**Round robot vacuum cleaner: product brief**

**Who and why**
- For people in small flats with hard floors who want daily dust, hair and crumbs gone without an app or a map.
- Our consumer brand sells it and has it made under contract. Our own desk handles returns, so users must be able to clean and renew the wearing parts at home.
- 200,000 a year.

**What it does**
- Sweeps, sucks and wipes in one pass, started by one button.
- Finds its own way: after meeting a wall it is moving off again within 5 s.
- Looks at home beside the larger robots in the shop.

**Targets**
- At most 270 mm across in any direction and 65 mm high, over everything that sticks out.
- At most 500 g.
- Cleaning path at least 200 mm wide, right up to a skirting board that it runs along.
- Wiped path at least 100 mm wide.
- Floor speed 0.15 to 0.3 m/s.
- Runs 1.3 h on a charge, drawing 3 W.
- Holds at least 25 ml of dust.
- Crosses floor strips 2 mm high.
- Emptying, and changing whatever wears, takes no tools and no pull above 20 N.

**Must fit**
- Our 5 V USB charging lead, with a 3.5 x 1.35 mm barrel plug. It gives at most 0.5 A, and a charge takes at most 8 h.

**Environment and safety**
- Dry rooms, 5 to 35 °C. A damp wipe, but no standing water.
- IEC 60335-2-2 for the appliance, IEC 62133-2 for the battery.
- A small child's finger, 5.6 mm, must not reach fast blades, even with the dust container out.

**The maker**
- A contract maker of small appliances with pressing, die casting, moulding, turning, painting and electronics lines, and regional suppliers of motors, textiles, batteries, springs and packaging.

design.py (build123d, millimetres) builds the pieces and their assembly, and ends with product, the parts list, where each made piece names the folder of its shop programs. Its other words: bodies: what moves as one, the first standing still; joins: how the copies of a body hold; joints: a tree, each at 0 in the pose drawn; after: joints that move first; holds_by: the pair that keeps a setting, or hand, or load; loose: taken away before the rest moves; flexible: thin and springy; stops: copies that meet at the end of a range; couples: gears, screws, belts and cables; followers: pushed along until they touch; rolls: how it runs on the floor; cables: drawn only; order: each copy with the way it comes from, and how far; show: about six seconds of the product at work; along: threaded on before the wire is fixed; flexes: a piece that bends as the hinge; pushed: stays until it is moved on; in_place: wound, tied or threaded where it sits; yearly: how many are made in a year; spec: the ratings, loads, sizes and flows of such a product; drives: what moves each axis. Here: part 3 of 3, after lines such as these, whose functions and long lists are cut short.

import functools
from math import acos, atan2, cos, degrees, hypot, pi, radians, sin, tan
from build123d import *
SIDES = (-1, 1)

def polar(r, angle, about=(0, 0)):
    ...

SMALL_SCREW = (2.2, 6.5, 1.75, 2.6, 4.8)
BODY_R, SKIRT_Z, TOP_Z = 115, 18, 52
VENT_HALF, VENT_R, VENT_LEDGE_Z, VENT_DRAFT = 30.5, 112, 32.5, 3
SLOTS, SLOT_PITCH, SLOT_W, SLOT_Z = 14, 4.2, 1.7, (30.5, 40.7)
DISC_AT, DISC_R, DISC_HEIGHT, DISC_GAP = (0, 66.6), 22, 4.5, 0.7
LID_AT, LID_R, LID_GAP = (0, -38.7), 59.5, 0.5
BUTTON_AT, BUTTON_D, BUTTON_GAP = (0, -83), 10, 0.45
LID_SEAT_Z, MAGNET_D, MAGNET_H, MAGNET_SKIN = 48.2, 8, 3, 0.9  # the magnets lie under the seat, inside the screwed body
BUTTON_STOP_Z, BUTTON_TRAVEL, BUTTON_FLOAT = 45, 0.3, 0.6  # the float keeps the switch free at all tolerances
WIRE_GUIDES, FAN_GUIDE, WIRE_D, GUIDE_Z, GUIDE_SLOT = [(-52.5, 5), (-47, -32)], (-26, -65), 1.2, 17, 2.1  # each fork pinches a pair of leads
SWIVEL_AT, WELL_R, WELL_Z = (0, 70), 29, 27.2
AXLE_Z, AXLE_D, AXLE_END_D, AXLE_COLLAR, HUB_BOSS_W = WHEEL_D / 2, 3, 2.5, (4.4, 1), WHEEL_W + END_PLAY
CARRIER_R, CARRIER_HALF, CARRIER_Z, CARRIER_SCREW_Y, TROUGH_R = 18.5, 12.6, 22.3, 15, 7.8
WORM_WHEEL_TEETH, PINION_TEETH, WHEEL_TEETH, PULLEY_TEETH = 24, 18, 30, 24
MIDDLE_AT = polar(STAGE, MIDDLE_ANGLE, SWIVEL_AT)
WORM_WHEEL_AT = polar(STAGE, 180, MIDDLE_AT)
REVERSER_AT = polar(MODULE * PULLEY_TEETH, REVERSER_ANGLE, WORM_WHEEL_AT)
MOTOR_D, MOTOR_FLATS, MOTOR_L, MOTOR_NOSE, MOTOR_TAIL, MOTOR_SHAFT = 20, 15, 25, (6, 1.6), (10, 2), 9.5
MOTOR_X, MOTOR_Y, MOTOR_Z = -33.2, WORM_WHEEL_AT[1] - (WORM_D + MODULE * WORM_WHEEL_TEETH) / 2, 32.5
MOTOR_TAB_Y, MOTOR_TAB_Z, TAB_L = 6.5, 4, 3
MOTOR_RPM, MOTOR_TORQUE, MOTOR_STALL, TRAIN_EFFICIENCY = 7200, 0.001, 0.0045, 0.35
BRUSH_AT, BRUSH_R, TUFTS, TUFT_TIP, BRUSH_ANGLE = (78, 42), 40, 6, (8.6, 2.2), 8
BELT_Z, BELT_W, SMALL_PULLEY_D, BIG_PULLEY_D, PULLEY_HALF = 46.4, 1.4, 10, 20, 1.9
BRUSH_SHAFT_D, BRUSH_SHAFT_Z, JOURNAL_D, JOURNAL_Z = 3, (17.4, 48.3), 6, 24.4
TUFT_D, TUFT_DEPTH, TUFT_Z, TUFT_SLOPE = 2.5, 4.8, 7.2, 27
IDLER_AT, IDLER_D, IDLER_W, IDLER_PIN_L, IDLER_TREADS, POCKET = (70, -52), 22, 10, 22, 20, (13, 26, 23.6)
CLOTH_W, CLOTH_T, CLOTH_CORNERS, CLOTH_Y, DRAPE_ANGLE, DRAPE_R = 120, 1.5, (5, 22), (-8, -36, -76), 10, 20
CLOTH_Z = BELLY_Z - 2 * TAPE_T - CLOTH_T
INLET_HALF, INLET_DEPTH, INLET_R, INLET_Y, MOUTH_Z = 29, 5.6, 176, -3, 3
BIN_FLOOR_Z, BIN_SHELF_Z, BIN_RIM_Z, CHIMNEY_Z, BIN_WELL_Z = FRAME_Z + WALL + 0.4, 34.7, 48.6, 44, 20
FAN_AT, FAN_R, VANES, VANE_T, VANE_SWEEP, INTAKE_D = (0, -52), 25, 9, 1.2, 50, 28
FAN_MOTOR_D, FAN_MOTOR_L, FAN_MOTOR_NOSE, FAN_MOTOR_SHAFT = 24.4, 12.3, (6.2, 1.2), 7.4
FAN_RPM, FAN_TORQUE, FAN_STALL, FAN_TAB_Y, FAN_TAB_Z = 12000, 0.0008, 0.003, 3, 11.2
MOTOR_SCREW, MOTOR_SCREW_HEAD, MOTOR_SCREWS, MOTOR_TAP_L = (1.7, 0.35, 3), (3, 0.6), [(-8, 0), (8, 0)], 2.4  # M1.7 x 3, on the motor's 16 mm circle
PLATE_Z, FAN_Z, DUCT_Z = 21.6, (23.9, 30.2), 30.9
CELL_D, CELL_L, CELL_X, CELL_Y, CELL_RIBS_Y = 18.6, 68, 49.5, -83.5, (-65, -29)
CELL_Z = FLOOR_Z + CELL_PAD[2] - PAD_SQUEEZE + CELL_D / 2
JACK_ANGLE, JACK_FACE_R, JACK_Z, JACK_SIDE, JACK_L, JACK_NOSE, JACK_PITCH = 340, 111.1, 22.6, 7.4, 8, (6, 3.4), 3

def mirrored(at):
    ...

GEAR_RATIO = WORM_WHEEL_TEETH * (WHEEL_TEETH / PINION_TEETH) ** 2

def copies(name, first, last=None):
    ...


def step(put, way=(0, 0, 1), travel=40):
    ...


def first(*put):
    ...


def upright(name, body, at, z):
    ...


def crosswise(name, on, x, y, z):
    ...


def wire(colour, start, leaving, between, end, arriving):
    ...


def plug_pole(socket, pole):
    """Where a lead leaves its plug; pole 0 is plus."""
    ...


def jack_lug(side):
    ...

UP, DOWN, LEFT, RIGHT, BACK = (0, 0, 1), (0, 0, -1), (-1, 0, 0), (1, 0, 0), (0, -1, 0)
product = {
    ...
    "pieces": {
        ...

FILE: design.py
        "Motor screw": {"bought": "low-head machine screw M1.7 x 3 with nylon locking patch", "material": "steel", "finish": "nickel steel", "grams": 0.08,
                        "threads": [{"male": True, "d": MOTOR_SCREW[0], "pitch": MOTOR_SCREW[1], "from": [0, 0, 0], "to": [0, 0, -MOTOR_SCREW[2]]}]},
        "Washer-head screw": {"bought": "washer-head tapping screw 2.2 x 6.5", "material": "steel", "finish": "nickel steel", "grams": 0.35,
                              "threads": [{"male": True, "d": SMALL_SCREW[0], "pitch": -1, "from": [0, 0, 0], "to": [0, 0, -SMALL_SCREW[1]]}]},
    },
    "bodies": {
        "chassis": ["Base-1", "Shell-1"],
        "carrier": ["Carrier-1", "Carrier cover-1", *copies("Small screw", 7, 8)],
        "drive wheel": ["Axle-1", "Bevel pinion-1", *copies("Fixed wheel hub", 1, 2), *copies("Tyre", 1, 2)],
        "spindle": ["Spindle gear-1", "Bevel gear-1", "Washer-head screw-1"],
        "middle gear": ["Middle gear-1"],
        "worm wheel": ["Worm wheel-1", "Gear shaft-1", "Pulley gear-1"],
        "reversing gear": ["Reversing gear-1"],
        "drive rotor": ["Drive motor rotor-1", "Worm-1"],
        "left brush": ["Brush pulley-1", "Brush shaft-1", "Brush coupling-1", "Brush hub-1", *copies("Bristle tuft", 1, TUFTS)],
        "right brush": ["Brush pulley-2", "Brush shaft-2", "Brush coupling-2", "Brush hub-2", *copies("Bristle tuft", TUFTS + 1, 2 * TUFTS)],
        "left idler": ["Idler wheel-1"],
        "right idler": ["Idler wheel-2"],
        "impeller": ["Blower motor rotor-1", "Impeller-1"],
        "button": ["Button-1", "Switch plunger-1"],
        "lid": ["Lid-1", *copies("Striker washer", 1, 3)],
        "bin": ["Dust bin-1", "Bin cover-1", "Filter-1", "Filter frame-1"],
        "cloth": ["Mop cloth-1"],
    },
    "joins": [
        ["Turret disc-1", "Shell-1", "glue"],
        ["Button-1", "Shell-1", "snap"],
        *[[m, "Shell-1", "glue"] for m in copies("Magnet", 1, 3)],
        *[[washer, "Lid-1", "glue"] for washer in copies("Striker washer", 1, 3)],
        *[[pin, "Base-1", "snap"] for pin in copies("Idler pin", 1, 2)],
        ["Worm-1", "Drive motor rotor-1", "press"],
        ["Worm wheel-1", "Gear shaft-1", "press"],
        ["Pulley gear-1", "Gear shaft-1", "press"],
        ["Bevel pinion-1", "Axle-1", "press"],
        *[[hub, "Axle-1", "press"] for hub in copies("Fixed wheel hub", 1, 2)],
        # The tyres are stretched over a bead on each rim
        *[[f"Tyre-{k}", f"Fixed wheel hub-{k}", "press"] for k in (1, 2)],
        *[[f"{piece}-{k}", f"Brush shaft-{k}", "press"] for k in (1, 2) for piece in ("Brush pulley", "Brush coupling")],
        *[[f"Brush hub-{k}", f"Brush coupling-{k}", "snap"] for k in (1, 2)],
        # Each tuft is a folded bundle, wedged in its hole by a wire staple
        *[[f"Bristle tuft-{k + 1}", f"Brush hub-{k // TUFTS + 1}", "press"] for k in range(2 * TUFTS)],
        ["Intake seal-1", "Blower cover-1", "glue"],
        ["Impeller-1", "Blower motor rotor-1", "press"],
        ["Bin cover-1", "Dust bin-1", "snap"],
        ["Filter-1", "Filter frame-1", "glue"],
        ["Filter frame-1", "Dust bin-1", "snap"],
        ["Cell pad-1", "Base-1", "glue"],
        *[[part, "Board-1", "solder"] for part in (*copies("Lead socket", 1, 3), "Cell socket-1", "Switch-1")],
        # The plugs are crimped on their leads and held by the sockets' detents
        *[[f"Lead plug-{k}", f"Lead socket-{k}", "press"] for k in (1, 2, 3)],
        ["Cell plug-1", "Cell socket-1", "press"],
        *[[tape, "Base-1", "glue"] for tape in copies("Hook tape", 1, 2)],
        *[[tape, "Mop cloth-1", "sew"] for tape in copies("Loop tape", 1, 2)],
    ],
    "joints": [
        # The swivel has no drive of its own: the spindle's torque swings it when the wheels are held up.
        upright("swivel", "carrier", SWIVEL_AT, CARRIER_Z + 2),
        crosswise("drive wheel", "carrier", *SWIVEL_AT, AXLE_Z),
        upright("spindle", "spindle", SWIVEL_AT, MOTOR_Z),
        upright("middle gear", "middle gear", MIDDLE_AT, MOTOR_Z),
        upright("worm wheel", "worm wheel", WORM_WHEEL_AT, MOTOR_Z),
        upright("reversing gear", "reversing gear", REVERSER_AT, BELT_Z),
        crosswise("drive rotor", "chassis", MOTOR_X, MOTOR_Y, MOTOR_Z),
        *[upright(f"{side} brush", f"{side} brush", at, JOURNAL_Z) for side, at in zip(("left", "right"), mirrored(BRUSH_AT))],
        *[crosswise(f"{side} idler", "chassis", *at, IDLER_D / 2) for side, at in zip(("left", "right"), mirrored(IDLER_AT))],
        upright("impeller", "impeller", FAN_AT, PLATE_Z),
        # The button only rests on the switch's plunger, whose spring returns it; it can float up until its hooks catch
        {"name": "button", "type": "slide", "on": "chassis", "moves": "button", "at": [*BUTTON_AT, LID_SEAT_Z], "axis": [0, 0, -1], "range": [0, BUTTON_TRAVEL], "holds_by": ["Switch plunger-1", "Switch-1"]},
        # Three magnets hold the lid by its strikers, and the lid holds the bin down on its seal.
        {"name": "lid", "type": "slide", "on": "chassis", "moves": "lid", "at": [*LID_AT, TOP_Z], "axis": [0, 0, 1], "range": [0, 80], "loose": True},
        {"name": "bin", "type": "slide", "on": "chassis", "moves": "bin", "at": [*LID_AT, BIN_RIM_Z], "axis": [0, 0, 1], "range": [0, 45], "loose": True, "after": {"lid": 80}},
        # The cloth is limp behind its tapes, and the floor lifts its tail.
        {"name": "cloth", "type": "hinge", "on": "chassis", "moves": "cloth", "at": [0, CLOTH_Y[1], CLOTH_Z + CLOTH_T / 2], "axis": [-1, 0, 0], "range": [0, 5], "flexes": "Mop cloth-1", "holds_by": "load"},
    ],
    "stops": [
        {"joint": "button", "at": BUTTON_TRAVEL, "between": ["Switch plunger-1", "Switch-1"]},
    ],
    "couples": [
        {"follows": "middle gear", "drive": "spindle", "ratio": -WHEEL_TEETH / PINION_TEETH, "between": ["Middle gear-1", "Spindle gear-1"]},
        {"follows": "worm wheel", "drive": "middle gear", "ratio": -WHEEL_TEETH / PINION_TEETH, "between": ["Worm wheel-1", "Middle gear-1"]},
        {"follows": "drive rotor", "drive": "worm wheel", "ratio": WORM_WHEEL_TEETH, "between": ["Worm-1", "Worm wheel-1"]},
        {"follows": "reversing gear", "drive": "worm wheel", "ratio": -1, "between": ["Reversing gear-1", "Pulley gear-1"]},
        {"follows": "left brush", "drive": "worm wheel", "between": ["Brush pulley-1", "Pulley gear-1"], "belt": "Left belt-1"},
        {"follows": "right brush", "drive": "reversing gear", "between": ["Brush pulley-2", "Reversing gear-1"], "belt": "Right belt-1"},
    ],
    # The bevel pair is a differential: its teeth turn the axle by 1.5 times the angle between spindle and carrier
    "followers": [{"joint": "drive wheel", "between": ["Bevel pinion-1", "Bevel gear-1"], "pushed": True}],
    "rolls": {"along": [0, 1, 0], "driven_by": "drive wheel",
              "wheels": [["drive wheel", "Tyre-1"], ["drive wheel", "Tyre-2"], ["left idler", "Idler wheel-1"], ["right idler", "Idler wheel-2"]]},
    "drives": [
        {"joint": "spindle", "by": ["Drive motor-1", "Drive motor rotor-1"], "rated": round(MOTOR_TORQUE * GEAR_RATIO * TRAIN_EFFICIENCY, 4),
         "peak": round(MOTOR_STALL * GEAR_RATIO * TRAIN_EFFICIENCY, 4), "speed": round(6 * MOTOR_RPM / GEAR_RATIO)},
        {"joint": "impeller", "by": ["Blower motor-1", "Blower motor rotor-1"], "rated": FAN_TORQUE, "peak": FAN_STALL, "speed": 6 * FAN_RPM},
    ],

    # Rail VBUS: 5 V, 0.3 A from a USB lead at the charging socket, by its red and black lead to J1, and through a diode to the charger U1.
    # Cell's thermistor (10k): by the white lead to J2 and U1, which charges only between 3 and 44 C, and for 6 h at most.
    # Rail VBAT: 3.7 V, 0.8 A running and 1.2 A as the motors are ramped up in turn, from the cell by its red and black lead to J2, then through the fuse F1.
    # Drive motor (wheels and brushes): 0.35 A, 0.8 to 1.1 A stalled; switched by Q1 with the freewheel diode D3, red and black lead from J3.
    # Blower motor: 0.45 A, 1.1 to 1.5 A stalled; switched by Q2 with the freewheel diode D4, red and black lead from J4.
    # Stall: the controller U2 reads a shunt under each switch, and stops both motors after 2 s over 0.65 A (drive) or 0.8 A (blower).
    # Button: the switch SW1 on the board, read by U2, which starts and stops both motors. The lamp D2 shines through it when charging and running. No brakes or encoders.
    "cables": [
        *[wire(colour, (MOTOR_X - MOTOR_L - TAB_L, MOTOR_Y + s * MOTOR_TAB_Y, MOTOR_Z + MOTOR_TAB_Z), LEFT,
               [((-69.5 - 1.4 * s, 57 + 2 * s, 33), (0.2, -1, -0.4)), ((-58 - 1.1 * s, 38, 24), (0.4, -1, -0.4)),
                *[((x - s * WIRE_D / 2, y, 13), BACK) for x, y in WIRE_GUIDES], ((-51 - 0.8 * s, -62, 24), (-0.3, -1, 0.8)), ((-54.5 - 0.9 * s, -76.6 - 0.6 * s, 38), (0.2, -1, 0.4))],
               plug_pole(0, pole), RIGHT) for pole, (colour, s) in enumerate(zip(("red", "black"), SIDES))],
        *[wire(colour, (FAN_AT[0] - FAN_MOTOR_D / 2 - TAB_L + 0.5, FAN_AT[1] - s * FAN_TAB_Y, FAN_TAB_Z), LEFT,
               [((FAN_GUIDE[0] + s * WIRE_D / 2, FAN_GUIDE[1], 13), BACK), ((-43 + 0.8 * s, -85 - 0.6 * s, 17), (-1, -0.5, 0.6)), ((-55, -90.6 - s, 31), UP)],
               plug_pole(1, pole), RIGHT) for pole, (colour, s) in enumerate(zip(("red", "black"), SIDES))],
        *[wire(colour, jack_lug(-s), (*polar(1, JACK_ANGLE + 180), 0), [((84 + 0.8 * s, -44 + 0.6 * s, 33), (-0.5, -1, 0.5)), ((62 - 0.6 * s, -68 + 0.8 * s, 38), (-1, -1, 0.1))],
               plug_pole(2, pole), LEFT) for pole, (colour, s) in enumerate(zip(("red", "black"), SIDES))],
        *[wire(colour, (CELL_X + 1.5 * (1 - pole), CELL_Y, CELL_Z + 4), BACK, [((CELL_X + 6 - 0.8 * pole, -93 + 1.4 * pole, 32), UP)], plug_pole(3, pole), LEFT)
          for pole, colour in enumerate(("red", "white", "black"))],
    ],
    "order": [
        first("Base-1"),
        *[s for k in (1, 2) for s in ({"group": f"idler {k}", "steps": [first(f"Idler wheel-{k}"), step(f"Idler pin-{k}", RIGHT, 25)]}, step(f"@idler {k}", DOWN, 25))],
        step("Inlet mouth-1"),
        step("Inlet frame-1"),
        step(copies("Small screw", 1, 3)),
        {"group": "motor", "steps": [first("Drive motor-1", "Drive motor rotor-1"), step("Worm-1", RIGHT, 20)]},
        {"group": "worm wheel", "steps": [first("Gear shaft-1"), step("Worm wheel-1", DOWN, 15)]},
        *[{"group": f"wheel {k}", "steps": [first(f"Fixed wheel hub-{k}"), step(f"Tyre-{k}", way, 15)]} for k, way in ((1, RIGHT), (2, LEFT))],
        {"group": "axle", "steps": [first("Axle-1"), step("Bevel pinion-1", LEFT, 25), step("@wheel 1", RIGHT, 15), step("@wheel 2", LEFT, 15)]},
        {"group": "drive unit", "steps": [
            first("Gearbox-1"), step("Gear pin-1"), step("@motor"), step("Spindle gear-1"), step("@worm wheel"), step("Middle gear-1"),
            step("Gearbox lid-1"), step(copies("Small screw", 4, 6)), step("Pulley gear-1"), step("Reversing gear-1"), step("Washer-head screw-2"),
            step("Carrier-1", DOWN), step("Bevel gear-1", DOWN), step("Washer-head screw-1", DOWN), step("@axle", DOWN),
            step("Carrier cover-1", DOWN), step(copies("Small screw", 7, 8), DOWN)]},
        step("@drive unit", UP, 50),
        step(copies("Large screw", 7, 9)),
        *[s for k in (1, 2) for s in ({"group": f"brush shaft {k}", "steps": [first(f"Brush coupling-{k}"), step(f"Brush shaft-{k}", UP, 15)]}, step(f"@brush shaft {k}", DOWN, 50))],
        step(copies("Brush pulley", 1, 2)),
        # The endless belts are stretched by a ninth over the pulleys' flanges
        {"put": ["Left belt-1"], "in_place": "wound"},
        {"put": ["Right belt-1"], "in_place": "wound"},
        step("Cell pad-1"),
        step("Battery cell-1"),
        {"group": "blower", "steps": [first("Blower plate-1"), step(["Blower motor-1", "Blower motor rotor-1"], DOWN, 20), step(copies("Motor screw", 1, 2)), step("Impeller-1")]},
        step("@blower"),
        step("Blower cover-1"),
        step(copies("Large screw", 10, 13)),
        step("Intake seal-1"),
        {"group": "board", "steps": [first("Board-1"), step(["Switch-1", "Switch plunger-1"]), step([*copies("Lead socket", 1, 3), "Cell socket-1"])]},
        step("@board"),
        step(copies("Small screw", 9, 10)),
        step(copies("Lead plug", 1, 2), LEFT, 9),
        step("Charging socket-1"),
        step("Lead plug-3", RIGHT, 9),
        step("Cell plug-1", RIGHT, 9),
        {"group": "shell", "steps": [first("Shell-1"), step("Turret disc-1"), step(copies("Magnet", 1, 3), DOWN), step("Button-1")]},
        step("@shell", UP, 50),
        step(copies("Large screw", 1, 6), DOWN, 45),
        {"group": "filter", "steps": [first("Filter frame-1"), step("Filter-1", UP, 10)]},
        {"group": "bin", "steps": [first("Dust bin-1"), step("@filter"), step("Bin cover-1")]},
        step("@bin", UP, 45),
        {"group": "lid", "steps": [first("Lid-1"), step(copies("Striker washer", 1, 3), DOWN, 10)]},
        step("@lid"),
        # The hook tapes are stuck to the base at the works, and the user presses the cloth and the brushes on
        {"group": "cloth", "steps": [first("Mop cloth-1"), step(["Loop tape-1", "Hook tape-1"]), step(["Loop tape-2", "Hook tape-2"])]},
        step("@cloth", DOWN, 20),
        *[s for k in (1, 2) for s in (
            {"group": f"brush {k}", "steps": [first(f"Brush hub-{k}"), *[
                step(f"Bristle tuft-{(k - 1) * TUFTS + n + 1}", (*polar(1, 360 * n / TUFTS - SIDES[k - 1] * BRUSH_ANGLE), -tan(radians(TUFT_SLOPE))), 10) for n in range(TUFTS)]]},
            step(f"@brush {k}", DOWN, 20))],
    ],
    "show": [
        {"move": {"button": BUTTON_TRAVEL}, "seconds": 0.3},
        {"move": {"button": 0}, "seconds": 0.2},
        {"move": {"spindle": -720, "impeller": 3600}, "seconds": 2, "steady": True},
        {"move": {"spindle": -1080, "swivel": -360, "impeller": 5400}, "seconds": 1, "steady": True},
        {"move": {"spindle": -1440, "impeller": 7200}, "seconds": 1, "steady": True},
        {"move": {"lid": 80}, "seconds": 0.8},
        {"move": {"bin": 45}, "seconds": 0.8},
    ],
    "spec": {
        "size": [None, 2 * BODY_R, TOP_Z + DISC_HEIGHT],
        "grams": 410,
        "volts": 3.7, "watts": 3, "run_hours": 1.3,
        "flows": [{"of": "air", "in": [0, INLET_Y + INLET_DEPTH / 2, MOUTH_Z + 1], "out": [SLOT_PITCH / 2, 1 - VENT_R, sum(SLOT_Z) / 2]}],
    },
}
